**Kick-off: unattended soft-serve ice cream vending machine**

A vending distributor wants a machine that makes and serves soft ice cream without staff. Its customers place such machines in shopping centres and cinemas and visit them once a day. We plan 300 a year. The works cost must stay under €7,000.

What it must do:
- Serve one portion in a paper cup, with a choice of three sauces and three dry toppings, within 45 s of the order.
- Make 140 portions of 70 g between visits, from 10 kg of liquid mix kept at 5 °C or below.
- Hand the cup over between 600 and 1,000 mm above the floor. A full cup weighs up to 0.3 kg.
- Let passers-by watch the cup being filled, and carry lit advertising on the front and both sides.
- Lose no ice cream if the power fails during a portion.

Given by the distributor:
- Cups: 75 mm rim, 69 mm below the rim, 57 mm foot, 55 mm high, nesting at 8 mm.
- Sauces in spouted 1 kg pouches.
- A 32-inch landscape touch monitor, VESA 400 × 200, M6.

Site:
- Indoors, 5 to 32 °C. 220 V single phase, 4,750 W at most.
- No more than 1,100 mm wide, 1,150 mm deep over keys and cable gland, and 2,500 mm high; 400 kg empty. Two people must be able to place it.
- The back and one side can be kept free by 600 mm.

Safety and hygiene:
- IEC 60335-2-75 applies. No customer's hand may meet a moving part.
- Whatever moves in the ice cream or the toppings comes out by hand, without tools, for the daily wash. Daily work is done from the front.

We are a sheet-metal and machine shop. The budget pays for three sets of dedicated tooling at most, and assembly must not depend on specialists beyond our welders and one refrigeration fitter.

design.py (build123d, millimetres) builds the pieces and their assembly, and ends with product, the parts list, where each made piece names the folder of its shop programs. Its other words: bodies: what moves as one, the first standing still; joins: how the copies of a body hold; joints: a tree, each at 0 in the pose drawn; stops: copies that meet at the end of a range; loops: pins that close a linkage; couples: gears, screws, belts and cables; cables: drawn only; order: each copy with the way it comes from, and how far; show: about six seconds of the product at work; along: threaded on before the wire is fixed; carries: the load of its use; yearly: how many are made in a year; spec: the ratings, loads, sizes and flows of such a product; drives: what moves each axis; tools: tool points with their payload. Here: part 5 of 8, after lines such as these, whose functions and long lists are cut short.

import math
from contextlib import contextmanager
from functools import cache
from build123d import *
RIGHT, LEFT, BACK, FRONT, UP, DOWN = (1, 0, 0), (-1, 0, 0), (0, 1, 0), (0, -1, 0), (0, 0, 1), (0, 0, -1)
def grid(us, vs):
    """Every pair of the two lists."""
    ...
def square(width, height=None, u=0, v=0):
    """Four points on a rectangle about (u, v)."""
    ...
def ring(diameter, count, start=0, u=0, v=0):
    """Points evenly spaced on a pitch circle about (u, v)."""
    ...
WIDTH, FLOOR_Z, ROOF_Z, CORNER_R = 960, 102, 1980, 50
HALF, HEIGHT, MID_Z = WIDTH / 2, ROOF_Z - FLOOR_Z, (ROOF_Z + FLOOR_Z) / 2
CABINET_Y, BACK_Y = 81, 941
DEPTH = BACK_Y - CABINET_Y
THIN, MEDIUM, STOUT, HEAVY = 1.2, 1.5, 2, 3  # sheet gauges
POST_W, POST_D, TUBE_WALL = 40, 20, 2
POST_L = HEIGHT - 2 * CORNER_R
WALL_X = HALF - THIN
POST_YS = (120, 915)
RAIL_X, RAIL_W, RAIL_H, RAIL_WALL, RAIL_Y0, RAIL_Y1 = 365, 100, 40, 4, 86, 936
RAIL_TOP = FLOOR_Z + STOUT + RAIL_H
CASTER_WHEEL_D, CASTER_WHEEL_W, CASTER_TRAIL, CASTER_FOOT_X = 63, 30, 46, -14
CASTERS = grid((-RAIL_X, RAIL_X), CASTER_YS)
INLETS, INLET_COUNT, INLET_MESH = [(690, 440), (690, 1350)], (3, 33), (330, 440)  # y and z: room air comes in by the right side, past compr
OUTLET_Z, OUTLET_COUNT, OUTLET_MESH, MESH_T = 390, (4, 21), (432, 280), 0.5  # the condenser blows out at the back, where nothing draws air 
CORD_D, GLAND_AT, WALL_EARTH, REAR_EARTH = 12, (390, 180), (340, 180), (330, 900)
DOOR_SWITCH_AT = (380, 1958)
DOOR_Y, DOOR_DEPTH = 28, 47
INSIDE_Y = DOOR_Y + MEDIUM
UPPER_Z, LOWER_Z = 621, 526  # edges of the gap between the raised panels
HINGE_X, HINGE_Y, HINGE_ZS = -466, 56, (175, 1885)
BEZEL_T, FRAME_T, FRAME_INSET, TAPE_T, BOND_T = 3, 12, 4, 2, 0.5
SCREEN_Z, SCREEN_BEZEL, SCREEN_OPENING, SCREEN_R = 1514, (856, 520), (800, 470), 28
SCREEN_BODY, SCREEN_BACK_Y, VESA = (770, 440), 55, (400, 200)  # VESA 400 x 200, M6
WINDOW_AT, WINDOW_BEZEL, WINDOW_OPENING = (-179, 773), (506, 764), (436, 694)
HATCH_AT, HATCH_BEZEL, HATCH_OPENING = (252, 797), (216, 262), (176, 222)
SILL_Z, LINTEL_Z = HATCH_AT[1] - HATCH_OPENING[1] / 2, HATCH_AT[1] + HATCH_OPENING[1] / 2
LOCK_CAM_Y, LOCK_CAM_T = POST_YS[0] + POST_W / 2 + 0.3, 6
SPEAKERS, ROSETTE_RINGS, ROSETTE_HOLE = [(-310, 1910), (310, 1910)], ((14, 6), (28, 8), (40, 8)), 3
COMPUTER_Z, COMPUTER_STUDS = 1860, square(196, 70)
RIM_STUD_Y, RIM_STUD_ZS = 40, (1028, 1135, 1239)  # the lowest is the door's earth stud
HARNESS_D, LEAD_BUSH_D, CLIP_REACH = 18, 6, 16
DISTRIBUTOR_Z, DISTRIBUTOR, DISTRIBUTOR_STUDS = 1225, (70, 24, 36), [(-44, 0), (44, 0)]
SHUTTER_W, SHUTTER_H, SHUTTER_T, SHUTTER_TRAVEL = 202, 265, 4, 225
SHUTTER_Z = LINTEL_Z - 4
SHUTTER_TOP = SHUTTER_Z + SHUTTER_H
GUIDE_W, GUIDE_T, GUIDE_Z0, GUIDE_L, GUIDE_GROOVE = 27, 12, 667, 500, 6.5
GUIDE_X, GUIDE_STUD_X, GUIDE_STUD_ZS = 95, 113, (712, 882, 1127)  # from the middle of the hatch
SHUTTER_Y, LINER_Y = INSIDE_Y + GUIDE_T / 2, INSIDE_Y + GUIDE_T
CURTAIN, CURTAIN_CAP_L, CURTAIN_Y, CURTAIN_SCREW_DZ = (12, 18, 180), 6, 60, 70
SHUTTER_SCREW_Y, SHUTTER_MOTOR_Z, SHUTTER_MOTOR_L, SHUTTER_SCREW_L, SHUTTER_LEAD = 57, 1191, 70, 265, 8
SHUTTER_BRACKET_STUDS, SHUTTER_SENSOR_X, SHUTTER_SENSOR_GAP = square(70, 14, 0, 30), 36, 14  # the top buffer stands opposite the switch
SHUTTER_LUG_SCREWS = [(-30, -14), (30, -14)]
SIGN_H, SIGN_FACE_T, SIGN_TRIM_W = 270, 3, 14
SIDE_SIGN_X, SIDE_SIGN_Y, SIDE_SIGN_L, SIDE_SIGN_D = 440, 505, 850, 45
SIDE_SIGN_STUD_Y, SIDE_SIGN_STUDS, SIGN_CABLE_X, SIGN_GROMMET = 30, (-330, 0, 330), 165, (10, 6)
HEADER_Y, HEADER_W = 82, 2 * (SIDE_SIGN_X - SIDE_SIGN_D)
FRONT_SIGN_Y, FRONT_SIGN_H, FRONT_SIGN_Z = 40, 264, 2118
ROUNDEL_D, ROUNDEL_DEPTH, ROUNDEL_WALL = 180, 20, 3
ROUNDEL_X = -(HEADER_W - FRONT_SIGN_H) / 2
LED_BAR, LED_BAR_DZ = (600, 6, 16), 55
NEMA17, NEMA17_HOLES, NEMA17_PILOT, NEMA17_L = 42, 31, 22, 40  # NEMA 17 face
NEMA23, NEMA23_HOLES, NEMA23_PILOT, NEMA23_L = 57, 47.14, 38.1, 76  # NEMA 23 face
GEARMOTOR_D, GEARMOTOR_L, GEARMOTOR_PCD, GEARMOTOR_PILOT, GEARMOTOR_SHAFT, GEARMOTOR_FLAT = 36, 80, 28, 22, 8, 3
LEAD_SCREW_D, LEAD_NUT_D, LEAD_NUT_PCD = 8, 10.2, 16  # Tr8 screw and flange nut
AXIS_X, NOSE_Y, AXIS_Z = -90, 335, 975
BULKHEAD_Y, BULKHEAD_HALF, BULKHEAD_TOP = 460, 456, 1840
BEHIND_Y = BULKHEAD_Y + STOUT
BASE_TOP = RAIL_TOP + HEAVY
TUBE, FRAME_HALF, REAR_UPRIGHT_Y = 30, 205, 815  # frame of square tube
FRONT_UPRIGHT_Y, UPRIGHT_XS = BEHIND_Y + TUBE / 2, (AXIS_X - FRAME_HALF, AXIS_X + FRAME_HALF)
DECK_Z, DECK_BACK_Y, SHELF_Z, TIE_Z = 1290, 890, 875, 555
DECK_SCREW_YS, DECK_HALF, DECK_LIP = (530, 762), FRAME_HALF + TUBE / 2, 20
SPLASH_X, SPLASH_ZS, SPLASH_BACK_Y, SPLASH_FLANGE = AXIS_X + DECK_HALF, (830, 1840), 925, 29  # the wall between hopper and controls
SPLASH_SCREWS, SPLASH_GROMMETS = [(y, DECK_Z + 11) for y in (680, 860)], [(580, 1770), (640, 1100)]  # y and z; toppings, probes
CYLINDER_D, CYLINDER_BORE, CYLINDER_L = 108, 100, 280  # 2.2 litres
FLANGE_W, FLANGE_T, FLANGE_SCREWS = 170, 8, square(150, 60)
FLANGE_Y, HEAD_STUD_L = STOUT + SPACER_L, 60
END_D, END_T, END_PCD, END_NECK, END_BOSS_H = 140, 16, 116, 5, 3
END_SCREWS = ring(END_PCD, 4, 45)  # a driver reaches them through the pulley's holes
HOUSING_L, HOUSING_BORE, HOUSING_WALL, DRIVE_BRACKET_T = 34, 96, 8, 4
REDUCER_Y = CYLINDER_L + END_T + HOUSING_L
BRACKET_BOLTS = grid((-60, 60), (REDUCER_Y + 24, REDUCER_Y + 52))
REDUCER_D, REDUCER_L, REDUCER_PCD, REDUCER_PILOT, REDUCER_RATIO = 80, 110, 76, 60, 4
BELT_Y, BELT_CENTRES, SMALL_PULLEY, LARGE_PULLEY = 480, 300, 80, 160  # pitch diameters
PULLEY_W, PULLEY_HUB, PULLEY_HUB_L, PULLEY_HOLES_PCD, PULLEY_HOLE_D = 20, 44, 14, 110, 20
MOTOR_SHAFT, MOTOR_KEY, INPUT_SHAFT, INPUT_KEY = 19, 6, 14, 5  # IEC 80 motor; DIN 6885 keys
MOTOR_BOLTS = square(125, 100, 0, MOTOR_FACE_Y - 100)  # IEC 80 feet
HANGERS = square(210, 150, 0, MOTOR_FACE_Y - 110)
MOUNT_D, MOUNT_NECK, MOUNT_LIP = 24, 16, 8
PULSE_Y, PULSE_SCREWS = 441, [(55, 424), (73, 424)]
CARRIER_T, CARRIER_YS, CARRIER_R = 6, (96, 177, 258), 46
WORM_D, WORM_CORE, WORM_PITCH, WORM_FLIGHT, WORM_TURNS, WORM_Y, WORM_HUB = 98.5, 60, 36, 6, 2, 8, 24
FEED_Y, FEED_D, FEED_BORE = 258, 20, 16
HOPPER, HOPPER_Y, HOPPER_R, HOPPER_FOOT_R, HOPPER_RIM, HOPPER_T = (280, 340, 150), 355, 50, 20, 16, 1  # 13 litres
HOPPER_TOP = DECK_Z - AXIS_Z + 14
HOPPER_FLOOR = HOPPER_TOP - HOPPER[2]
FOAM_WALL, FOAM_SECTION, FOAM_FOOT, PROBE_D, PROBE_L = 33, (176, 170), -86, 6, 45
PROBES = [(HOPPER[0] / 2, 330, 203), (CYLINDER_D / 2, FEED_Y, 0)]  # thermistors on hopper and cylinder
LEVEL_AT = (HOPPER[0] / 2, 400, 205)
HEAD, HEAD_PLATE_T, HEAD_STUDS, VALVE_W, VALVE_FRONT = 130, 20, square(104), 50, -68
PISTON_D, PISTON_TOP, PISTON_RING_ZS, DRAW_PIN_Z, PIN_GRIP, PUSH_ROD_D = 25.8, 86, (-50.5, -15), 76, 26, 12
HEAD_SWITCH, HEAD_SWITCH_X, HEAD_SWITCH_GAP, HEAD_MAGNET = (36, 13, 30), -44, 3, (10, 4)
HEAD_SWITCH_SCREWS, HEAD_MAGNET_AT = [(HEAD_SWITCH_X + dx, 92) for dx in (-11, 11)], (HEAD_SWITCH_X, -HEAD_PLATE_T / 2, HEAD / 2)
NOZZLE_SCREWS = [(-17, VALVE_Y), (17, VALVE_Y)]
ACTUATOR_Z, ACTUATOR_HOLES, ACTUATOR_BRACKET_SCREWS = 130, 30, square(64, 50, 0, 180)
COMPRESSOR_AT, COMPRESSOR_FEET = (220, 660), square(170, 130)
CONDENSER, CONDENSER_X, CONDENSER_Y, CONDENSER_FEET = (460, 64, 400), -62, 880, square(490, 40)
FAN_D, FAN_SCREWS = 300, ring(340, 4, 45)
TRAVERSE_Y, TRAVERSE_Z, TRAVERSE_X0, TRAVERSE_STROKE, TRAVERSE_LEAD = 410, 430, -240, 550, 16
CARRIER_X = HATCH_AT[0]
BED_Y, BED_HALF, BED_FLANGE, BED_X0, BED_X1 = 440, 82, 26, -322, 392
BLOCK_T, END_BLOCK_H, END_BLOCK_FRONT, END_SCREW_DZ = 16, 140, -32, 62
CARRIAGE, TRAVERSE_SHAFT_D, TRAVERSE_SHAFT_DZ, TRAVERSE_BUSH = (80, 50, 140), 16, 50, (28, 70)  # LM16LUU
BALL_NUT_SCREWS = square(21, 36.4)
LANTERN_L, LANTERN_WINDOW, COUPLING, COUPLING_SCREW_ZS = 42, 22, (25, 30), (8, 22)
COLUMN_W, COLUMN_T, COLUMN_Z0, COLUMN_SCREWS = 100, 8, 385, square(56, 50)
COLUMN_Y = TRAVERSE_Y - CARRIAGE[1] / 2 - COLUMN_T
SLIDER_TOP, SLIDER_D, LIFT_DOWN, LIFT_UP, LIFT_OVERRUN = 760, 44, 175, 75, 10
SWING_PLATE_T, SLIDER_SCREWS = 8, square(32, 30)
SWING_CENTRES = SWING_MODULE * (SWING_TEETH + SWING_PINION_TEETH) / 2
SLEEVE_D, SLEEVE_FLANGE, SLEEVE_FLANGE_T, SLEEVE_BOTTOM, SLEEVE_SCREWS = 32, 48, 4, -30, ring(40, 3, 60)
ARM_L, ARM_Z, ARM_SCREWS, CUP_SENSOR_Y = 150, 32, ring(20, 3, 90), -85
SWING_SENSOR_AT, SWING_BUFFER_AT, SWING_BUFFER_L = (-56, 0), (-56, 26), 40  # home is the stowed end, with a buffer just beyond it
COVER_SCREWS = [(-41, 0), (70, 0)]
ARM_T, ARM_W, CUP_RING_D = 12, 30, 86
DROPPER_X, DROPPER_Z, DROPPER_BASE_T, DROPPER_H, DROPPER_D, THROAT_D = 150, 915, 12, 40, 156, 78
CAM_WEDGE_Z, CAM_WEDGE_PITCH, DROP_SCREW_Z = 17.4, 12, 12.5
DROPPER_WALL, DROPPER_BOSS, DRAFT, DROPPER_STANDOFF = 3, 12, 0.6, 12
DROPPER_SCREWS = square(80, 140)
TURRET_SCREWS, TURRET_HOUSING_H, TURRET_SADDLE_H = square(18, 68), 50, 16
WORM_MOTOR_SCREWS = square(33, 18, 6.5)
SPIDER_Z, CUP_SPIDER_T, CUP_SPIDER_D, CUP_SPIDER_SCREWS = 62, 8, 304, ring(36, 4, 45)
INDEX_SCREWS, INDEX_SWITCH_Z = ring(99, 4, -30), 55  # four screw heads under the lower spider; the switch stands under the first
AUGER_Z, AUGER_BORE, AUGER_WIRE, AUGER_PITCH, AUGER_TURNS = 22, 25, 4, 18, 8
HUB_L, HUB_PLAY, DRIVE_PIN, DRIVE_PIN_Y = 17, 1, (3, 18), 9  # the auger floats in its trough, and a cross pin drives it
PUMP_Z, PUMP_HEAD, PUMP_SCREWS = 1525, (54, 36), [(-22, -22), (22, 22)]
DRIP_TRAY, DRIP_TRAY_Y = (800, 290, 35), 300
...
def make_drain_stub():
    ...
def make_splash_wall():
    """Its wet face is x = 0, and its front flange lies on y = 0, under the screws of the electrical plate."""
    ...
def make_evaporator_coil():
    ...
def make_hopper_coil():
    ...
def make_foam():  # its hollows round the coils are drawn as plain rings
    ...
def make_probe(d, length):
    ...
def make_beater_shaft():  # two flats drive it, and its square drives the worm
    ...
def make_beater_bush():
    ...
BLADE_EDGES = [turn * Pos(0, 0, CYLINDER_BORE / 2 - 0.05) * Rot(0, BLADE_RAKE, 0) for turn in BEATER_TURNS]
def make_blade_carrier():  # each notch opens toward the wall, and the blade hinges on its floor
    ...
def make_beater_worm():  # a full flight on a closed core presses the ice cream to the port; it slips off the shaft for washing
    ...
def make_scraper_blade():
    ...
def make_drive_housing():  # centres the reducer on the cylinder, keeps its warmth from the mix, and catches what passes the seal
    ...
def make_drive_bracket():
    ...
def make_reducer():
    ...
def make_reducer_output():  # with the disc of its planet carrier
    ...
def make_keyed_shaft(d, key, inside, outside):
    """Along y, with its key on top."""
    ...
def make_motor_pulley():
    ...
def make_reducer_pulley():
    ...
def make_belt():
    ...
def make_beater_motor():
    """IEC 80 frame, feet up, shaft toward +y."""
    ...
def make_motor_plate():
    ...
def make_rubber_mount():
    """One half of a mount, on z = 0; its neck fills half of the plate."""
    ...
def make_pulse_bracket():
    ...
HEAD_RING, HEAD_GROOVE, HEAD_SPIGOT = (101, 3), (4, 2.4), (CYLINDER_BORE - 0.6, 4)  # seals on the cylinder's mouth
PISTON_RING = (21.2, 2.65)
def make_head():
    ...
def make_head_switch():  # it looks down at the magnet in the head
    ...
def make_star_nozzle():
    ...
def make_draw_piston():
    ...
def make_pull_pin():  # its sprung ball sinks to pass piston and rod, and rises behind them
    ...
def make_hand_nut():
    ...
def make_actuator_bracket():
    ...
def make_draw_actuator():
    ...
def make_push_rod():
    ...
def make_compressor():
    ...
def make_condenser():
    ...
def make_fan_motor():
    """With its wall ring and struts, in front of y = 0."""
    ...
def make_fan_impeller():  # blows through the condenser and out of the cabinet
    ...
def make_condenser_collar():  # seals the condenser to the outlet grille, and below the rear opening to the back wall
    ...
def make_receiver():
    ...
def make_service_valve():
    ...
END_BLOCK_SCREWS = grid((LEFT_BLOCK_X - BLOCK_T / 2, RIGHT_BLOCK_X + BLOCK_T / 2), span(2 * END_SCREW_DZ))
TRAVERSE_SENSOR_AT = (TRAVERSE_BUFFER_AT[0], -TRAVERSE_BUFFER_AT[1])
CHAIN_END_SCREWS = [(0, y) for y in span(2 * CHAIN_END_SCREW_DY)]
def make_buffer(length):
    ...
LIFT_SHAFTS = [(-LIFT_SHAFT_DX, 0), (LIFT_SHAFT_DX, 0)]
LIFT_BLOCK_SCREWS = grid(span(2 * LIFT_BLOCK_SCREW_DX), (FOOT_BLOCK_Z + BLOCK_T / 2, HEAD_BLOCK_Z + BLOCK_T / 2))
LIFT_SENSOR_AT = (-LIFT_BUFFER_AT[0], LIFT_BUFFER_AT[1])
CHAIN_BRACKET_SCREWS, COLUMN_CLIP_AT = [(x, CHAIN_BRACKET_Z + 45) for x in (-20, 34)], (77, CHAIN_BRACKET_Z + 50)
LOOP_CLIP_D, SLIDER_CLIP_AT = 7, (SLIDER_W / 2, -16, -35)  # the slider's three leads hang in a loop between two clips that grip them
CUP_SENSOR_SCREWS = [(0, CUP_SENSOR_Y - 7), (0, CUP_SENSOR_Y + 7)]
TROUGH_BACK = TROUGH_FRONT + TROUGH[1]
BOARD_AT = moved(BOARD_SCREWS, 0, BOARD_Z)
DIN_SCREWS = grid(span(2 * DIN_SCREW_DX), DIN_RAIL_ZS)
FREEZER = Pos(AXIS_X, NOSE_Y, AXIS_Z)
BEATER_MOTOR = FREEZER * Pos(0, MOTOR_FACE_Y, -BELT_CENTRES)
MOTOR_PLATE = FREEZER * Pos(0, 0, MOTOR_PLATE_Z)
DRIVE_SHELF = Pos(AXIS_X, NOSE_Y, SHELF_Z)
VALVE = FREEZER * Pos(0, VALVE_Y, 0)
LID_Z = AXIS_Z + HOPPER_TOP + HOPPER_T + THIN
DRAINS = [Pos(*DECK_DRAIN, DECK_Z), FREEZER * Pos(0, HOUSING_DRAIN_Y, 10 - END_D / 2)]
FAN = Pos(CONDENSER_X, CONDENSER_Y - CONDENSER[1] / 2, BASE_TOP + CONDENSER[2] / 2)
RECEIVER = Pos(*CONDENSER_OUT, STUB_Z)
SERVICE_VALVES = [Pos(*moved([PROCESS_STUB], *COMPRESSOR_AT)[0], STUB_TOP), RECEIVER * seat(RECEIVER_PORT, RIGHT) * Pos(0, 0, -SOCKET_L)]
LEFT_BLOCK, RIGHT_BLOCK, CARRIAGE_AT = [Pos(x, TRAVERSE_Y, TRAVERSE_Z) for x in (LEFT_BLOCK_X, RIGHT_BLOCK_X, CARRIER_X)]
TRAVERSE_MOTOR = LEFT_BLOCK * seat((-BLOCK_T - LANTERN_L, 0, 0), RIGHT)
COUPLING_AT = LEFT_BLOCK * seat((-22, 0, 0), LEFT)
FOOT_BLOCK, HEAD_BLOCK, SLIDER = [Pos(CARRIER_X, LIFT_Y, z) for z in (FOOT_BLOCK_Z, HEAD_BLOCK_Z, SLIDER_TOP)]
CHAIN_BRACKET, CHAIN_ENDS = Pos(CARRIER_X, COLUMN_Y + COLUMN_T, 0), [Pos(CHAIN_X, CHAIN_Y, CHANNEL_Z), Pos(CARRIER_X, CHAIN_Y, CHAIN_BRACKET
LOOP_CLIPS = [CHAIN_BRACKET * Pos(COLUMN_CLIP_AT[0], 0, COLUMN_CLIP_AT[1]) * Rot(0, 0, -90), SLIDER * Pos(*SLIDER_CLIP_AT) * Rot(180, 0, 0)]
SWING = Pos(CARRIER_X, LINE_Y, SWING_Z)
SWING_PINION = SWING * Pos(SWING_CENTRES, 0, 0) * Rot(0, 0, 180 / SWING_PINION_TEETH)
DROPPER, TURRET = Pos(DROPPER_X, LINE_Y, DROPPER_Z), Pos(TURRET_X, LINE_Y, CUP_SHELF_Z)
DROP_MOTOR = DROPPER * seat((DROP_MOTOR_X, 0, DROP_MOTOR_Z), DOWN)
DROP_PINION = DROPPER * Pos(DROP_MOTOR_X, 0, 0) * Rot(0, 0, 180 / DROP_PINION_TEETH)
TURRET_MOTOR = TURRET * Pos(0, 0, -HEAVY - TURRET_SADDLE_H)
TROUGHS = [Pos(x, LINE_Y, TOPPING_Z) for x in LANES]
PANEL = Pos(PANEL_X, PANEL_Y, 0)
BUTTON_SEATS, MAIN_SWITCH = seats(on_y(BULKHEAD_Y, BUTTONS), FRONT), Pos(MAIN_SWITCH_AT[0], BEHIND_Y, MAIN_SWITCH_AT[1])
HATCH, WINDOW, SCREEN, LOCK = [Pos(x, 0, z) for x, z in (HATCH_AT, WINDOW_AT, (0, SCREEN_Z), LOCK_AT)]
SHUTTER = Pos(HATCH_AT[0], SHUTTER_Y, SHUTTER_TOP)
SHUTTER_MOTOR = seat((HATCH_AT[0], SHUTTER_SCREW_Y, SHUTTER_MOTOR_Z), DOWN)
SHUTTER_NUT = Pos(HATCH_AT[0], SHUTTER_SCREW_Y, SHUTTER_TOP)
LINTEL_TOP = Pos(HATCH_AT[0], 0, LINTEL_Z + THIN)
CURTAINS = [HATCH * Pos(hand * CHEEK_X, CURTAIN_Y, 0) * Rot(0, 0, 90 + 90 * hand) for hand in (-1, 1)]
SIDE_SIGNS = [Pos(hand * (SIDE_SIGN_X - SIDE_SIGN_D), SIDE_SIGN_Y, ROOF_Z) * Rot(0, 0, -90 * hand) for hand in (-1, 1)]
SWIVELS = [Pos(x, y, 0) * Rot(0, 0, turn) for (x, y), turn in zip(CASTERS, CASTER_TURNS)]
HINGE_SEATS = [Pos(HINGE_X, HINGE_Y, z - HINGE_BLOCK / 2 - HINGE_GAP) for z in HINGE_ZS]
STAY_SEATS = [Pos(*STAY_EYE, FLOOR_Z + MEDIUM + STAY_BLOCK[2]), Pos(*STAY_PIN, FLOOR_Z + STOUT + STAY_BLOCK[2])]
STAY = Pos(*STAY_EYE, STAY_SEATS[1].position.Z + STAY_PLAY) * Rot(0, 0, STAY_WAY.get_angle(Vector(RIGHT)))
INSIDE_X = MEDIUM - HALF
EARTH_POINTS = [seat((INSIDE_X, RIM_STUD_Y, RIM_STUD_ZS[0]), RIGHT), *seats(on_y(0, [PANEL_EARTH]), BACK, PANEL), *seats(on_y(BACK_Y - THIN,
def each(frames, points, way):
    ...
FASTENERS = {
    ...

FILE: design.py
    "Door nut": ("ISO4032 M4", seats(on_y(INSIDE_Y + STOUT, UNIT_STUDS), BACK)),
    "Guide nut": ("ISO10511 M4", seats([(x, LINER_Y + THIN * (z < LINTEL_Z), z) for x, z in GUIDE_STUDS], BACK)),
    "Screen nut": ("ISO4032 M5", seats(on_y(INSIDE_Y + STOUT, SCREEN_STUDS), BACK)),
    "Rim nut": ("ISO4032 M4", seats([(INSIDE_X + 2, RIM_STUD_Y, z) for z in RIM_STUD_ZS[1:]], RIGHT)),
    "Screen screw": ("ISO7380 M6x12", seats(on_y(SCREEN_BACK_Y + STOUT, square(*VESA)), BACK, SCREEN)),
    "Hinge screw": ("ISO7380 M6x10", seats([(-HALF, HINGE_Y, z) for z in HINGE_ZS], LEFT)),
    "Lock nut": ("ISO4035 M20x1.5", seats([(0, INSIDE_Y, 0)], BACK, LOCK)),
    "Lock cam washer": ("DIN9021 M5", seats([(0, LOCK_CAM_Y + LOCK_CAM_T, 0)], BACK, LOCK)),
    "Lock cam screw, thread lock": ("ISO7380 M5x12", seats([(0, LOCK_CAM_Y + LOCK_CAM_T + WASHERS["DIN9021"][5][2], 0)], BACK, LOCK)),
    "Curtain screw": ("ISO7380 M3x6", each(CURTAINS, [(-THIN, 0, z) for z in span(2 * CURTAIN_SCREW_DZ)], LEFT)),
    "Shutter lug screw": ("ISO7380 M4x14", seats(on_y(-SHUTTER_T / 2, SHUTTER_LUG_SCREWS), FRONT, SHUTTER)),
    "Shutter lug nut": ("ISO10511 M4", seats(on_y(SHUTTER_T / 2 + HEAVY, SHUTTER_LUG_SCREWS), BACK, SHUTTER)),
    "Shutter nut screw": ("ISO4762 M3x8", seats(on_z(3.5, ring(LEAD_NUT_PCD, 2)), UP, SHUTTER_NUT)),
    "Shutter motor screw, thread lock": ("ISO4762 M3x6", seats(on_z(STOUT, square(NEMA17_HOLES)), UP, SHUTTER_MOTOR)),
    "Shutter switch nut": ("ISO4035 M8x1", seats([(SHUTTER_SENSOR_X, 0, STOUT)], UP, SHUTTER_MOTOR) + seats([(SHUTTER_SENSOR_X, 0, 0)], DOWN, SHUTTER_MOTOR)),
    "Top buffer nut": ("ISO10511 M4", seats([(-SHUTTER_SENSOR_X, 0, 0)], DOWN, SHUTTER_MOTOR)),
    "Lintel stud": ("STUD M4x12", seats(on_z(-THIN, SHUT_SWITCH_STUDS), UP, LINTEL_TOP)),
    "Shut switch nut": ("ISO10511 M4", seats(on_z(HEAVY, SHUT_SWITCH_STUDS), UP, LINTEL_TOP)),
    "Sign stud": ("STUD M5x12", seats(on_z(ROOF_Z + THIN, SIDE_SIGN_HOLES + HEADER_HOLES), DOWN)),
    "Sign nut": ("ISO4032 M5", seats(on_z(ROOF_Z - THIN, SIDE_SIGN_HOLES + HEADER_HOLES), DOWN)),
    "Base bolt": ("ISO4017 M6x20", seats(on_z(BASE_TOP, BASE_BOLTS), UP)),
    "Base clinch nut": ("CLINCH M6", seats(on_z(RAIL_TOP, COMPRESSOR_BOLTS + CONDENSER_BOLTS), DOWN)),
    "Shelf clinch nut": ("CLINCH M6", seats(on_z(-HEAVY, BRACKET_BOLTS), DOWN, DRIVE_SHELF)),
    "Pulse clinch nut": ("CLINCH M5", seats(on_z(-HEAVY, PULSE_SCREWS), DOWN, DRIVE_SHELF)),
    "Compressor bolt, thread lock": ("ISO4762 M6x35", seats(on_z(BASE_TOP + 24, COMPRESSOR_BOLTS), UP)),
    "Condenser bolt": ("ISO4017 M6x12", seats(on_z(BASE_TOP + 2, CONDENSER_BOLTS), UP)),
    "Fan screw, thread lock": ("ISO7380 M5x10", seats(on_y(-2, FAN_SCREWS), FRONT, FAN)),
    "Motor bolt": ("ISO4017 M8x25", seats(on_z(HEAVY, MOTOR_BOLTS), UP, MOTOR_PLATE)),
    "Motor nut": ("ISO10511 M8", seats(on_z(-10, MOTOR_BOLTS), DOWN, MOTOR_PLATE)),
    "Hanger washer": ("DIN9021 M8", seats(on_z(-MOUNT_LIP, HANGERS), DOWN, MOTOR_PLATE) + seats(on_z(HEAVY + MOUNT_LIP, HANGERS), UP, MOTOR_PLATE)),
    "Hanger bolt": ("ISO4017 M8x160", seats(on_z(-MOUNT_LIP - HANGER_WASHER_T, HANGERS), DOWN, MOTOR_PLATE)),  # 23 mm to spare, to take up the belt
    "Mount nut": ("ISO10511 M8", seats(on_z(HEAVY + MOUNT_LIP + HANGER_WASHER_T, HANGERS), UP, MOTOR_PLATE)),
    "Lower tension nut": ("ISO4032 M8", seats(on_z(-HEAVY, HANGERS), DOWN, DRIVE_SHELF)),
    "Upper tension nut": ("ISO4032 M8", seats(on_z(0, HANGERS), UP, DRIVE_SHELF)),
    "Reducer screw, thread lock": ("ISO4762 M6x20", seats(on_y(REDUCER_Y - HOUSING_WALL, ring(REDUCER_PCD, 4, 45)), FRONT, FREEZER)),
    "Drive bracket bolt, thread lock": ("ISO4017 M6x12", seats(on_z(DRIVE_BRACKET_T, BRACKET_BOLTS), UP, DRIVE_SHELF)),
    "Cylinder screw": ("ISO4762 M6x50", seats(on_y(REDUCER_Y + DRIVE_BRACKET_T, END_SCREWS), BACK, FREEZER)),
    "Motor pulley set screw, thread lock": ("ISO4026 M6x10", seats([(0, BELT_Y - (PULLEY_W + PULLEY_HUB_L) / 2, MOTOR_SHAFT / 2 + 0.4 * MOTOR_KEY + 10 - BELT_CENTRES)], UP, FREEZER)),
    "Reducer pulley set screw, thread lock": ("ISO4026 M6x12", seats([(0, BELT_Y - (PULLEY_W + PULLEY_HUB_L) / 2, INPUT_SHAFT / 2 + 0.4 * INPUT_KEY + 12)], UP, FREEZER)),
    "Pulse bracket screw, thread lock": ("ISO7380 M5x10", seats(on_z(STOUT, PULSE_SCREWS), UP, DRIVE_SHELF)),
    "Pulse switch nut": ("ISO4035 M8x1", seats([(PULLEY_HOLES_PCD / 2, PULSE_Y + STOUT, 0)], BACK, FREEZER) + seats([(PULLEY_HOLES_PCD / 2, PULSE_Y, 0)], FRONT, FREEZER)),
    "Deck screw": ("ISO7380 M5x16", seats(on_z(DECK_Z, grid(UPRIGHT_XS, DECK_SCREW_YS)), UP)),
    "Deck clinch nut": ("CLINCH M4", seats(on_x(SPLASH_X - THIN, SPLASH_SCREWS), LEFT)),
    "Splash wall screw": ("ISO7380 M4x8", seats(on_x(SPLASH_X + THIN, SPLASH_SCREWS), RIGHT)),
    "Lid knob screw": ("ISO7380 M5x10", seats([(AXIS_X, NOSE_Y + HOPPER_Y, LID_Z - THIN)], DOWN)),
    "Bulkhead clinch nut": ("CLINCH M5", seats(on_y(BEHIND_Y, FRONT_SCREWS), BACK) + seats(on_y(BULKHEAD_Y, BACK_SCREWS), FRONT)),
    "Pump clinch nut": ("CLINCH M4", seats(on_y(BEHIND_Y, SAUCE_PUMP_SCREWS), BACK)),
    "Nose clinch nut": ("CLINCH M5", seats(on_y(STOUT, ACTUATOR_BRACKET_SCREWS), BACK, FREEZER)),
    "Bulkhead screw": ("ISO7380 M5x16", seats(on_y(BULKHEAD_Y, UPRIGHT_SCREWS), FRONT)),
    "Post screw": ("ISO7380 M5x16", seats(on_y(BULKHEAD_Y, POST_SCREWS), FRONT)),
    "Flange screw": ("ISO7380 M5x20", seats(on_y(0, FLANGE_SCREWS), FRONT, FREEZER)),
    "Head stud, thread lock": (f"ROD M8x{HEAD_STUD_L}", seats(on_y(FLANGE_Y + FLANGE_T - HEAD_STUD_L, HEAD_STUDS), FRONT, FREEZER)),
    "Head switch clinch nut": ("CLINCH M4", seats(on_y(STOUT, HEAD_SWITCH_SCREWS), BACK, FREEZER)),
    "Head switch screw": ("ISO7380 M4x20", seats(on_y(-HEAD_SWITCH[1], HEAD_SWITCH_SCREWS), FRONT, FREEZER)),
    "Nozzle screw": ("ISO7380 M3x8", seats(on_z(-HEAD / 2 - THIN, NOZZLE_SCREWS), DOWN, FREEZER)),
    "Actuator screw, thread lock": ("ISO4762 M4x10", seats(on_z(ACTUATOR_Z - HEAVY, square(ACTUATOR_HOLES)), DOWN, VALVE)),
    "Actuator bracket screw": ("ISO7380 M5x10", seats(on_y(-HEAVY, ACTUATOR_BRACKET_SCREWS), FRONT, FREEZER)),
    "Bed screw, thread lock": ("ISO7380 M5x16", seats([(x, BULKHEAD_Y - HEAVY - THIN * (z > TRAVERSE_Z), z) for x, z in BED_SCREWS], FRONT)),
    "End block screw, thread lock": ("ISO7380 M6x12", seats(on_y(BED_Y + HEAVY, moved(END_BLOCK_SCREWS, 0, TRAVERSE_Z)), BACK)),
    "Traverse set screw": ("ISO4026 M5x12", [seat((x, TRAVERSE_Y, TRAVERSE_Z + way[2] * END_BLOCK_H / 2), way) for way in (UP, DOWN) for x, _ in END_BLOCK_SCREWS[::2]]),
    "Traverse motor screw": ("ISO4762 M5x60", seats(on_z(-5, square(NEMA23_HOLES)), DOWN, TRAVERSE_MOTOR)),
    "Coupling set screw, thread lock": ("ISO4026 M4x8", seats([(-8 - r, 0, z) for r, z in zip((5, 4), COUPLING_SCREW_ZS)], LEFT, COUPLING_AT)),
    "Ball nut screw": ("ISO4762 M4x20", seats(on_x(-CARRIAGE[0] / 2 - 10, BALL_NUT_SCREWS), LEFT, CARRIAGE_AT)),
    "Traverse switch nut": ("ISO4035 M8x1", seats(on_x(BLOCK_T, [TRAVERSE_SENSOR_AT]), RIGHT, RIGHT_BLOCK)),
    "Column screw": ("ISO7380 M6x16", seats(on_y(COLUMN_Y - TRAVERSE_Y, COLUMN_SCREWS), FRONT, CARRIAGE_AT)),
    "Lift block screw": ("ISO4762 M5x16", seats(on_y(COLUMN_Y + COLUMN_T, moved(LIFT_BLOCK_SCREWS, CARRIER_X, 0)), BACK)),
    "Lift set screw": ("ISO4026 M5x16", each((FOOT_BLOCK, HEAD_BLOCK), [(x, -SLIDER_D / 2, BLOCK_T / 2) for x, _ in LIFT_SHAFTS], FRONT)),
    "Lift motor screw": ("ISO4762 M3x20", seats(on_z(BLOCK_T, square(NEMA17_HOLES)), UP, FOOT_BLOCK)),
    "Lift switch nut": ("ISO4035 M8x1", seats(on_z(0, [LIFT_SENSOR_AT]), DOWN, FOOT_BLOCK)),
    "Column clip screw": ("ISO7380 M4x8", each(LOOP_CLIPS, [(2, 0, 0)], RIGHT)),
    "Chain bracket screw, thread lock": ("ISO7380 M4x8", seats(on_y(STOUT, CHAIN_BRACKET_SCREWS), BACK, CHAIN_BRACKET)),
    "Chain clinch nut": ("CLINCH M4", seats(on_z(-THIN, CHAIN_END_SCREWS), DOWN, CHAIN_ENDS[0]) + seats(on_z(-STOUT, CHAIN_END_SCREWS), DOWN, CHAIN_ENDS[1]) + seats(on_y(STOUT, [COLUMN_CLIP_AT]), BACK, CHAIN_BRACKET)),
    "Chain end screw, thread lock": ("ISO7380 M4x8", each(CHAIN_ENDS, on_z(HEAVY, CHAIN_END_SCREWS), UP)),
    "Slider screw": ("ISO4762 M4x16", seats(on_z(SWING_PLATE_T, SLIDER_SCREWS), UP, SLIDER)),
    "Lift nut screw": ("ISO4762 M3x10", seats(on_z(SWING_PLATE_T + 3.5, ring(LEAD_NUT_PCD, 2, 90)), UP, SLIDER)),
    "Sleeve screw": ("ISO7380 M3x10", seats(on_z(SLEEVE_FLANGE_T, SLEEVE_SCREWS), UP, SWING)),
    "Swing motor screw": ("ISO7380 M3x12", seats(on_z(0, square(NEMA17_HOLES, u=SWING_CENTRES)), UP, SWING)),
    "Pinion set screw, thread lock": ("ISO4026 M3x6", seats([(8, 0, 4.5)], RIGHT, SWING_PINION)),
    "Cover screw": ("ISO7380 M3x10", seats(on_z(3, COVER_SCREWS), UP, SWING)),
    "Swing switch nut": ("ISO4035 M8x1", seats(on_z(-SWING_PLATE_T, [SWING_SENSOR_AT]), DOWN, SWING)),
    "Arm screw, thread lock": ("ISO7380 M4x20", seats(on_z(ARM_Z + ARM_T, ARM_SCREWS), UP, SWING)),
    "Cup sensor screw": ("ISO7380 M3x16", seats(on_z(ARM_Z + ARM_T, CUP_SENSOR_SCREWS), UP, SWING)),
    "Dropper motor washer": ("DIN137 M3", seats(on_z(DROPPER_WALL, ring(GEARMOTOR_PCD, 4, 45)), UP, DROP_MOTOR)),
    "Dropper motor screw": ("ISO4762 M3x8", seats(on_z(DROPPER_WALL + WAVE_T, ring(GEARMOTOR_PCD, 4, 45)), UP, DROP_MOTOR)),
    "Dropper set screw, thread lock": ("ISO4026 M4x6", seats([(GEARMOTOR_FLAT + 6, 0, DROP_SCREW_Z)], RIGHT, DROP_PINION)),
    "Dropper standoff": (f"STANDOFF M4x{DROPPER_STANDOFF}", seats(on_z(DROPPER_H + HEAVY, DROPPER_SCREWS), DOWN, DROPPER)),
    "Dropper washer": ("DIN137 M4", seats(on_z(-DROPPER_BASE_T, DROPPER_SCREWS), DOWN, DROPPER)),
    "Dropper screw": ("ISO4762 M4x50", seats(on_z(-DROPPER_BASE_T - WAVE_T, DROPPER_SCREWS), DOWN, DROPPER)),
    "Saddle clinch nut": ("CLINCH M4", seats(on_z(-HEAVY - STOUT, TURRET_SCREWS), DOWN, TURRET)),
    "Turret motor screw, thread lock": ("ISO7380 M3x6", seats(on_z(STOUT, WORM_MOTOR_SCREWS), UP, TURRET_MOTOR)),
    "Turret housing screw": ("ISO4762 M4x16", seats(on_z(6, TURRET_SCREWS), UP, TURRET)),
    "Turret set screw, thread lock": ("ISO4026 M4x5", seats([(7.5, 0, -8)], RIGHT, TURRET)),
    "Turret switch nut": ("ISO4035 M8x1", seats(on_z(-HEAVY, INDEX_SCREWS[:1]), DOWN, TURRET)),
    "Index screw": ("ISO4762 M5x16", seats(on_z(SPIDER_Z, INDEX_SCREWS), DOWN, TURRET)),
    "Index washer": ("ISO7089 M5", seats(on_z(SPIDER_Z + CUP_SPIDER_T, INDEX_SCREWS), UP, TURRET)),
    "Index nut": ("ISO10511 M5", seats(on_z(SPIDER_Z + CUP_SPIDER_T + WASHERS["ISO7089"][5][2], INDEX_SCREWS), UP, TURRET)),
    "Spider washer": ("DIN137 M4", seats(on_z(SPIDER_Z + CUP_SPIDER_T, CUP_SPIDER_SCREWS), UP, TURRET)),
    "Spider screw": ("ISO7380 M4x16", seats(on_z(SPIDER_Z + CUP_SPIDER_T + WAVE_T, CUP_SPIDER_SCREWS), UP, TURRET)),
    "Cup shelf screw": ("ISO7380 M5x10", seats(on_y(BULKHEAD_Y - HEAVY, SHELF_SCREWS[0]), FRONT)),
    "Topping shelf screw": ("ISO7380 M5x10", seats(on_y(BULKHEAD_Y - HEAVY, SHELF_SCREWS[1]), FRONT)),
    "Pouch tray screw": ("ISO7380 M5x10", seats(on_y(BULKHEAD_Y - STOUT, SHELF_SCREWS[2]), FRONT)),
    "Auger motor screw, thread lock": ("ISO7380 M3x6", seats(on_y(BULKHEAD_Y, AUGER_MOTOR_SCREWS), FRONT)),
    "Auger drive pin": (f"ISO2338 {DRIVE_PIN[0]}x{DRIVE_PIN[1]}", each(TROUGHS, [(0, TROUGH_BACK + DRIVE_PIN_Y, AUGER_Z - DRIVE_PIN[1] / 2)], UP)),
    "Pump screw": ("ISO4762 M4x45", seats(on_y(BULKHEAD_Y - PUMP_HEAD[1], SAUCE_PUMP_SCREWS), FRONT)),
    "Plate screw": ("ISO7380 M5x10", seats(on_y(STOUT + THIN - PANEL_RISE, PANEL_SCREWS[:3]) + on_y(STOUT - PANEL_RISE, PANEL_SCREWS[3:]), BACK, PANEL)),
    "Earth stud": ("STUD M4x12", [at * Pos(0, 0, -sheet) for at, sheet in zip(EARTH_POINTS, (MEDIUM, STOUT, THIN, THIN))]),
    "Earth washer": ("DIN6798 M4", EARTH_POINTS),
    "Earth nut": ("ISO4032 M4", [at * Pos(0, 0, 1 + SERRATED_T) for at in EARTH_POINTS]),

    "Rail clinch nut": ("CLINCH M5", seats(on_y(-STOUT, DIN_SCREWS), FRONT, PANEL)),
    "Rail screw": ("ISO7380 M5x10", seats(on_y(1, DIN_SCREWS), BACK, PANEL)),
    "Board standoff": ("STANDOFF M3x10", seats(on_y(-STOUT, BOARD_AT), BACK, PANEL)),
    "Board screw": ("ISO7380 M3x6", seats(on_y(BOARD_RISE + BOARD_T, BOARD_AT), BACK, PANEL)),
    "Main switch screw": ("ISO7380 M4x10", seats(on_y(-STOUT, MAIN_SWITCH_SCREWS), FRONT, MAIN_SWITCH)),
}
# Lines of the parts list that serve several of these uses
SHARED = {
    "Switch nut": [f"{use} switch nut" for use in ("Shutter", "Pulse", "Traverse", "Lift", "Swing", "Turret")],
    "Clinch nut M4": [f"{use} clinch nut" for use in ("Deck", "Pump", "Head switch", "Chain", "Saddle")],
    "Clinch nut M5": [f"{use} clinch nut" for use in ("Rear", "Pulse", "Bulkhead", "Nose", "Rail")],
    "Clinch nut M6": ["Base clinch nut", "Shelf clinch nut"], "Tension nut": ["Lower tension nut", "Upper tension nut"],
    "Shelf screw": ["Cup shelf screw", "Topping shelf screw", "Pouch tray screw"],
    "Door nut": ["Door nut", "Pane nut", "Rim nut"], "Door stud": ["Door stud", "Rim stud"],
}
LISTED = {use: (name, sum(len(FASTENERS[earlier][1]) for earlier in uses[:k])) for name, uses in SHARED.items() for k, use in enumerate(uses)}


def listed(use):
    """The name on the parts list, and how many copies of it serve other uses first."""
    return LISTED.get(use, (use, 0))


def fitted(name):
    return [at * make_standard(FASTENERS[use][0]) for use in SHARED.get(name, [name]) for at in FASTENERS[use][1]]


def copies(piece, places):
    return [at * piece for at in places]


if __name__ == "__main__":
    sensor, nema17 = make_sensor(), (NEMA17, NEMA17_L, NEMA17_HOLES, NEMA17_PILOT)
    assembly = Compound(children=[
        Pos(-HALF, CABINET_Y + DEPTH / 2, MID_Z) * make_cabinet_side(),  # Cabinet side-1
        Pos(HALF, CABINET_Y + DEPTH / 2, MID_Z) * Rot(0, 0, 180) * make_vented_side(),  # Vented side-1
        *copies(make_seal_land(), [Pos(0, CABINET_Y, MID_Z) * Rot(0, turn, 0) for turn in (180, 0)]),  # Seal land
        Pos(0, CABINET_Y, ROOF_Z) * make_roof(),  # Roof-1
        Pos(0, CABINET_Y, FLOOR_Z) * make_floor(),  # Floor-1
        Pos(0, BACK_Y, 0) * make_back_wall(),  # Back wall-1
        Pos(0, BACK_Y, 0) * make_rear_panel(),  # Rear panel-1
        *copies(make_insect_mesh(INLET_MESH), [Pos(WALL_X, y, z) * Rot(0, 0, -90) for y, z in INLETS]),  # Insect mesh
        Pos(CONDENSER_X, BACK_Y, OUTLET_Z) * make_insect_mesh(OUTLET_MESH),  # Outlet mesh-1
        *copies(make_corner_post(), [Pos(x, y, FLOOR_Z + CORNER_R) for x, y in grid(span(2 * WALL_X - POST_D), POST_YS)]),  # Corner post
        *copies(make_bulkhead_post(), [Pos(hand * (WALL_X - POST_W / 2), BEHIND_Y + POST_D / 2, MID_Z + hand * POST_L / 2) * Rot(0, 90 + 90 * hand, 0) for hand in (-1, 1)]),  # Bulkhead post
        *copies(make_base_rail(), seats([(x, RAIL_Y0, RAIL_TOP - RAIL_H / 2) for x in (-RAIL_X, RAIL_X)], BACK)),  # Base rail
        *copies(make_hinge_bracket(), HINGE_SEATS),  # Hinge bracket
        *copies(make_hinge_bush(), HINGE_SEATS),  # Hinge bush
        *copies(make_caster_plate(), [Pos(x, y, 0) for x, y in CASTERS]),  # Caster plate
        *copies(make_caster_body(), SWIVELS),  # Caster body
        *copies(make_caster_wheel(), [at * Pos(CASTER_TRAIL, 0, CASTER_WHEEL_D / 2) for at in SWIVELS]),  # Caster wheel
        *copies(make_caster_foot(), [at * Pos(CASTER_FOOT_X, 0, 0) for at in SWIVELS]),  # Caster foot
        *copies(make_caster_thumbwheel(), [at * Pos(CASTER_FOOT_X, 0, 0) for at in SWIVELS]),  # Caster thumbwheel
        seat((GLAND_AT[0], BACK_Y, GLAND_AT[1]), BACK) * make_gland(),  # Mains gland-1
        seat((GLAND_AT[0], BACK_Y - THIN, GLAND_AT[1]), FRONT) * make_thin_nut(25, 32, 6),  # Gland nut-1
        seat((DOOR_SWITCH_AT[0], INSIDE_Y + 4, DOOR_SWITCH_AT[1]), FRONT) * make_door_switch(),  # Door switch-1
        Pos(0, DOOR_Y, 0) * make_door_skin(),  # Door skin-1
        Pos(-HALF, DOOR_Y + DOOR_DEPTH / 2, MID_Z) * make_hinge_rim(),  # Hinge rim-1
        Pos(HALF, DOOR_Y + DOOR_DEPTH / 2, MID_Z) * Rot(0, 0, 180) * make_lock_rim(),  # Lock rim-1
        Pos() * make_upper_panel(),  # Upper door panel-1
        Pos() * make_lower_panel(),  # Lower door panel-1
        Pos() * make_edge_light(UPPER_Z, ROOF_Z),  # Upper edge light-1
        Pos() * make_edge_light(FLOOR_Z, LOWER_Z),  # Lower edge light-1
        *copies(make_hinge_block(), [Pos(HINGE_X, HINGE_Y, z) for z in HINGE_ZS]),  # Hinge block
        *copies(make_hinge_pin(), [Pos(HINGE_X, HINGE_Y, z) for z in HINGE_ZS]),  # Hinge pin
        Pos(0, DOOR_Y + DOOR_DEPTH, 0) * make_door_seal(),  # Door seal-1
        STAY_SEATS[0] * make_stay_block(),  # Door stay block-1
        STAY_SEATS[1] * make_stay_block(),  # Floor stay block-1
        STAY * make_door_stay(),  # Door stay-1
        *copies(make_stay_screw(), STAY_SEATS),  # Stay screw, thread lock
        SCREEN * make_foam_tape(SCREEN_FRAME),  # Screen foam tape-1
        SCREEN * Pos(0, -BOND_T, 0) * make_screen_light_frame(),  # Screen light frame-1
        WINDOW * make_foam_tape(WINDOW_FRAME),  # Window foam tape-1
        WINDOW * Pos(0, -BOND_T, 0) * make_window_light_frame(),  # Window light frame-1
        HATCH * make_foam_tape(HATCH_FRAME),  # Hatch foam tape-1
        HATCH * Pos(0, -BOND_T, 0) * make_hatch_light_frame(),  # Hatch light frame-1
        SCREEN * Pos(0, -1, 0) * make_led_tape(SCREEN_BEZEL, SCREEN_R - FRAME_INSET),  # Screen LED tape-1
        WINDOW * Pos(0, -1, 0) * make_led_tape(WINDOW_BEZEL, FRAME_INSET),  # Window LED tape-1
        HATCH * Pos(0, -1, 0) * make_led_tape(HATCH_BEZEL, FRAME_INSET),  # Hatch LED tape-1
        SCREEN * Pos(0, -BOND_T - FRAME_T, 0) * make_screen_bezel(),  # Screen bezel-1
        WINDOW * Pos(0, -BOND_T - FRAME_T, 0) * make_window_bezel(),  # Window bezel-1
        HATCH * Pos(0, -BOND_T - FRAME_T, 0) * make_hatch_bezel(),  # Hatch bezel-1
        SCREEN * make_touchscreen(),  # Touchscreen-1
        SCREEN * make_screen_panel(),  # Touchscreen panel-1
        *copies(make_screen_bracket(), [SCREEN * Pos(x, INSIDE_Y, 0) for x in span(VESA[0])]),  # Screen bracket
        Pos(0, INSIDE_Y, COMPUTER_Z) * make_computer(),  # Computer-1
        Pos(0, INSIDE_Y, DISTRIBUTOR_Z) * make_distributor(),  # Door distributor-1
        *copies(make_speaker(), [Pos(x, INSIDE_Y, z) for x, z in SPEAKERS]),  # Speaker
        WINDOW * Pos(0, THIN, 0) * make_pane(),  # Window pane-1
        WINDOW * Pos(0, THIN, 0) * make_pane_gasket(),  # Pane gasket-1
        *copies(make_long_pane_clamp(), [WINDOW * Rot(0, turn, 0) * Pos(WINDOW_OPENING[0] / 2, INSIDE_Y, 0) for turn in (0, 180)]),  # Long pane clamp
        *copies(make_short_pane_clamp(), [WINDOW * Rot(0, turn, 0) * Pos(WINDOW_OPENING[1] / 2, INSIDE_Y, 0) for turn in (90, 270)]),  # Short pane clamp
        *copies(make_cable_clip(HARNESS_D), [Pos(INSIDE_X, RIM_STUD_Y, z) for z in RIM_STUD_ZS[1:]]),  # Harness clip
        *copies(make_cable_clip(LOOP_CLIP_D), LOOP_CLIPS),  # Column clip
        *copies(make_earth_lug(), [at * Pos(0, 0, SERRATED_T) for at in EARTH_POINTS]),  # Earth lug
        *copies(make_lead_bush(), seats(on_y(INSIDE_Y, TAPE_HOLES + STRIP_HOLES), BACK)),  # Lead bush
        LOCK * make_lock_body(),  # Lock body-1
        LOCK * make_lock_barrel(),  # Lock barrel-1
        LOCK * make_keys(),  # Lock keys-1
        LOCK * Pos(0, LOCK_CAM_Y, 0) * make_lock_cam(),  # Lock cam-1
        *copies(make_hatch_collar(), [HATCH * Rot(0, turn, 0) for turn in (0, 180)]),  # Hatch collar
        HATCH * Pos(0, LINER_Y, 0) * make_left_cheek(),  # Left hatch cheek-1
        HATCH * Pos(0, LINER_Y, 0) * make_right_cheek(),  # Right hatch cheek-1
        Pos(HATCH_AT[0], LINER_Y, SILL_Z) * make_hatch_sill(),  # Hatch sill-1
        Pos(HATCH_AT[0], LINER_Y, LINTEL_Z) * make_hatch_lintel(),  # Hatch lintel-1
        *copies(make_light_curtain(), CURTAINS),  # Light curtain
        Pos(HATCH_AT[0], INSIDE_Y, SHUTTER_Z - SHUTTER_TRAVEL) * make_shutter_buffer(),  # Shutter buffer-1
        *copies(make_shutter_guide(), [Pos(HATCH_AT[0], SHUTTER_Y, GUIDE_Z0) * Rot(0, 0, turn) * Pos(GUIDE_X, 0, 0) for turn in (0, 180)]),  # Shutter guide
        SHUTTER * make_shutter(),  # Shutter-1
        SHUTTER * make_shutter_lug(),  # Shutter lug-1
        Pos(HATCH_AT[0], INSIDE_Y, SHUTTER_MOTOR_Z) * make_shutter_motor_bracket(),  # Shutter motor bracket-1
        SHUTTER_MOTOR * make_stepper(NEMA17, SHUTTER_MOTOR_L, NEMA17_HOLES, NEMA17_PILOT, LEAD_SCREW_D, 3),  # Shutter motor-1
        SHUTTER_MOTOR * make_lead_screw(SHUTTER_SCREW_L),  # Shutter lead screw-1
        SHUTTER_NUT * make_lead_nut(),  # Shutter lead nut-1
        SHUTTER_NUT * seat((SHUTTER_SENSOR_X, 0, SHUTTER_SENSOR_GAP), DOWN) * sensor,  # Shutter home switch-1
        SHUTTER_MOTOR * Pos(-SHUTTER_SENSOR_X, 0, STOUT) * make_buffer(SHUTTER_MOTOR_Z - STOUT - SHUTTER_TOP),  # Shutter top buffer-1
        LINTEL_TOP * make_shut_switch(),  # Shutter shut switch-1
        *copies(make_grommet(*SIGN_GROMMET, THIN), seats(on_z(-THIN, CURTAIN_LEAD_HOLES), UP, LINTEL_TOP)),  # Lintel grommet
        *copies(make_side_sign_box(), SIDE_SIGNS),  # Side sign box
        *copies(make_side_sign_seal(), [at * Pos(0, SIDE_SIGN_D - 2 * SIGN_FACE_T, SIGN_H / 2) for at in SIDE_SIGNS]),  # Side sign seal
        *copies(make_side_sign_face(), [at * Pos(0, SIDE_SIGN_D - SIGN_FACE_T, SIGN_H / 2) for at in SIDE_SIGNS]),  # Side sign face
        *copies(make_side_sign_trim(), [at * Pos(0, SIDE_SIGN_D, SIGN_H / 2) for at in SIDE_SIGNS]),  # Side sign trim
        Pos(0, HEADER_Y, ROOF_Z) * make_header(),  # Header-1
        *copies(make_front_sign_rim(), [Pos(0, HEADER_Y, FRONT_SIGN_Z) * Rot(0, turn, 0) for turn in (0, 180)]),  # Front sign rim
        Pos(0, FRONT_SIGN_Y + 2 * SIGN_FACE_T + BOND_T + THIN, FRONT_SIGN_Z) * make_front_sign_land(),  # Front sign land-1
        Pos(0, FRONT_SIGN_Y + 2 * SIGN_FACE_T + BOND_T, FRONT_SIGN_Z) * make_front_sign_seal(),  # Front sign seal-1
        Pos(0, FRONT_SIGN_Y + 2 * SIGN_FACE_T, FRONT_SIGN_Z) * make_front_sign_face(),  # Front sign face-1
        Pos(0, FRONT_SIGN_Y + SIGN_FACE_T, FRONT_SIGN_Z) * make_front_sign_trim(),  # Front sign trim-1
        seat((ROUNDEL_X, FRONT_SIGN_Y + SIGN_FACE_T, FRONT_SIGN_Z), FRONT) * make_roundel_ring(),  # Roundel ring-1
        seat((ROUNDEL_X, FRONT_SIGN_Y + SIGN_FACE_T - ROUNDEL_DEPTH, FRONT_SIGN_Z), FRONT) * make_roundel_face(),  # Roundel face-1
        *copies(make_led_bar(), [at * Pos(0, 0, dz) for at in (*[s * Pos(0, THIN, SIGN_H / 2) for s in SIDE_SIGNS], Pos(0, HEADER_Y - LED_BAR[1], FRONT_SIGN_Z)) for dz in span(2 * LED_BAR_DZ)]),  # LED bar
        *copies(make_grommet(*SIGN_GROMMET, 2 * THIN), seats(on_z(ROOF_Z - THIN, SIGN_CABLE_HOLES), UP)),  # Roof grommet
        seat((SIGN_CABLE_X, HEADER_Y + THIN, FRONT_SIGN_Z), FRONT) * make_grommet(*SIGN_GROMMET, THIN),  # Header grommet-1
        Pos(0, 0, BASE_TOP) * make_freezer_base(),  # Freezer base-1
        *copies(make_front_upright(), [Pos(x, FRONT_UPRIGHT_Y, BASE_TOP) for x in UPRIGHT_XS]),  # Front upright
        *copies(make_rear_upright(), [Pos(x, REAR_UPRIGHT_Y, BASE_TOP) for x in UPRIGHT_XS]),  # Rear upright
        *copies(make_deck_rail(), seats([(x, BEHIND_Y + TUBE, DECK_Z - THIN - TUBE / 2) for x in UPRIGHT_XS], BACK)),  # Deck rail
        *copies(make_shelf_rail(), seats([(x, BEHIND_Y + TUBE, SHELF_Z - TUBE / 2 + 5) for x in UPRIGHT_XS], BACK)),  # Shelf rail
        seat((UPRIGHT_XS[0] + TUBE / 2, REAR_UPRIGHT_Y, TIE_Z), RIGHT) * make_frame_tie(),  # Frame tie-1
        DRIVE_SHELF * make_drive_shelf(),  # Drive shelf-1
        Pos(0, BULKHEAD_Y, 0) * make_bulkhead(),  # Bulkhead-1
        FREEZER * make_nose(),  # Nose-1
        *copies(make_grommet(GROMMET_HOLE, GROMMET_BORE, STOUT), seats(on_y(BULKHEAD_Y, GROMMETS), BACK)),  # Grommet
        Pos(0, DRIP_TRAY_Y, RAIL_TOP) * make_drip_tray(),  # Drip tray-1
        *copies(make_drip_tray_end(), [Pos(0, DRIP_TRAY_Y, RAIL_TOP) * Rot(0, 0, turn) * Pos(DRIP_TRAY[0] / 2, 0, 0) for turn in (0, 180)]),  # Drip tray end
        FREEZER * make_cylinder(),  # Freezing cylinder-1
        FREEZER * Pos(0, FLANGE_Y, 0) * make_cylinder_flange(),  # Cylinder flange-1
        *copies(make_flange_spacer(), seats(on_y(STOUT, FLANGE_SCREWS), BACK, FREEZER)),  # Flange spacer
        FREEZER * make_mouth_ring(),  # Mouth ring-1
        FREEZER * Pos(0, CYLINDER_L, 0) * make_cylinder_end(),  # Cylinder end-1
        FREEZER * Pos(0, CYLINDER_L, 0) * make_shaft_seal(),  # Shaft seal-1
        FREEZER * Pos(0, FEED_Y, CYLINDER_BORE / 2 + 0.5) * make_feed_tube(),  # Feed tube-1
        FREEZER * Pos(0, FEED_Y, HOPPER_FLOOR + HOPPER_T) * make_air_tube(),  # Air tube-1
        FREEZER * Pos(0, HOPPER_Y, HOPPER_TOP) * make_hopper(),  # Hopper-1
        Pos(AXIS_X, NOSE_Y + HOPPER_Y, LID_Z) * Rot(-90, 0, 0) * make_hopper_lid(),  # Hopper lid-1
        Pos(AXIS_X, NOSE_Y + HOPPER_Y, LID_Z) * make_lid_knob(),  # Lid knob-1
        Pos(AXIS_X, NOSE_Y, DECK_Z) * make_deck(),  # Deck-1
        *copies(make_drain_stub(), DRAINS),  # Drain stub
        Pos(SPLASH_X, BEHIND_Y + STOUT, 0) * make_splash_wall(),  # Splash wall-1
        *copies(make_grommet(GROMMET_HOLE, GROMMET_BORE, THIN), seats(on_x(SPLASH_X + THIN, SPLASH_GROMMETS), LEFT)),  # Splash grommet
        FREEZER * make_evaporator_coil(),  # Evaporator coil-1
        FREEZER * make_hopper_coil(),  # Hopper coil-1
        FREEZER * make_foam(),  # Foam-1
        FREEZER * seat(PROBES[0], RIGHT) * make_probe(PROBE_D, PROBE_L),  # Hopper thermistor-1
        FREEZER * seat(PROBES[1], RIGHT) * make_probe(PROBE_D, PROBE_L),  # Cylinder thermistor-1
        FREEZER * seat(LEVEL_AT, RIGHT) * make_probe(12, PROBE_L),  # Level sensor-1
        FREEZER * make_beater_shaft(),  # Beater shaft-1
        *copies(make_blade_carrier(), [FREEZER * Pos(0, y, 0) for y in CARRIER_YS]),  # Blade carrier
        FREEZER * seat((0, WORM_Y, 0), BACK) * make_beater_worm(),  # Beater worm-1
        *copies(make_scraper_blade(), [FREEZER * edge for edge in BLADE_EDGES]),  # Scraper blade
        FREEZER * Pos(0, CYLINDER_L + END_T, 0) * make_drive_housing(),  # Drive housing-1
        FREEZER * Pos(0, REDUCER_Y, 0) * make_drive_bracket(),  # Drive bracket-1
        FREEZER * Pos(0, REDUCER_Y, 0) * make_reducer(),  # Reducer-1
        FREEZER * Pos(0, REDUCER_Y, 0) * make_reducer_output(),  # Reducer output-1
        FREEZER * Pos(0, REDUCER_Y + REDUCER_L, 0) * make_keyed_shaft(INPUT_SHAFT, INPUT_KEY, 55, 50),  # Reducer input-1
        FREEZER * Pos(0, BELT_Y, 0) * make_reducer_pulley(),  # Reducer pulley-1
        FREEZER * Pos(0, BELT_Y, -BELT_CENTRES) * make_motor_pulley(),  # Motor pulley-1
        FREEZER * Pos(0, BELT_Y, 0) * make_belt(),  # Belt-1
        BEATER_MOTOR * make_beater_motor(),  # Beater motor-1
        BEATER_MOTOR * make_keyed_shaft(MOTOR_SHAFT, MOTOR_KEY, 200, 40),  # Beater motor rotor-1
        MOTOR_PLATE * make_motor_plate(),  # Motor plate-1

        *copies(make_rubber_mount(), seats(on_z(0, HANGERS), DOWN, MOTOR_PLATE) + seats(on_z(HEAVY, HANGERS), UP, MOTOR_PLATE)),  # Rubber mount
        FREEZER * make_pulse_bracket(),  # Pulse bracket-1
        FREEZER * seat((PULLEY_HOLES_PCD / 2, BELT_Y - PULLEY_W / 2 - 2, 0), BACK) * sensor,  # Beater pulse switch-1
        FREEZER * make_head(),  # Dispensing head-1
        FREEZER * seat(HEAD_MAGNET_AT, DOWN) * make_probe(*HEAD_MAGNET),  # Head magnet-1
        FREEZER * make_head_switch(),  # Head switch-1
        FREEZER * Pos(0, HEAD_SPIGOT[1], 0) * make_beater_bush(),  # Beater bush-1
        FREEZER * seat((0, -HEAD_GROOVE[1] / 2, 0), BACK) * make_o_ring(*HEAD_RING),  # Head O-ring-1
        VALVE * Pos(0, 0, -HEAD / 2) * make_star_nozzle(),  # Star nozzle-1
        VALVE * make_draw_piston(),  # Draw piston-1
        *copies(make_o_ring(*PISTON_RING), [VALVE * Pos(0, 0, z) for z in PISTON_RING_ZS]),  # Piston O-ring
        VALVE * seat((PISTON_D / 2, 0, DRAW_PIN_Z), RIGHT) * make_pull_pin(),  # Pull pin-1
        *copies(make_hand_nut(), seats(on_y(-HEAD_PLATE_T, HEAD_STUDS), FRONT, FREEZER)),  # Hand nut
        FREEZER * make_actuator_bracket(),  # Actuator bracket-1
        VALVE * Pos(0, 0, ACTUATOR_Z) * make_draw_actuator(),  # Draw actuator-1
        VALVE * Pos(0, 0, DRAW_PIN_Z) * make_push_rod(),  # Draw actuator rod-1
        Pos(*COMPRESSOR_AT, BASE_TOP) * make_compressor(),  # Compressor-1
        Pos(CONDENSER_X, CONDENSER_Y, BASE_TOP) * make_condenser(),  # Condenser-1
        FAN * make_fan_motor(),  # Fan motor-1
        FAN * make_fan_impeller(),  # Fan impeller-1
        FAN * Pos(0, CONDENSER[1], 0) * make_condenser_collar(),  # Condenser collar-1
        RECEIVER * make_receiver(),  # Receiver drier-1
        *copies(make_service_valve(), SERVICE_VALVES),  # Service valve
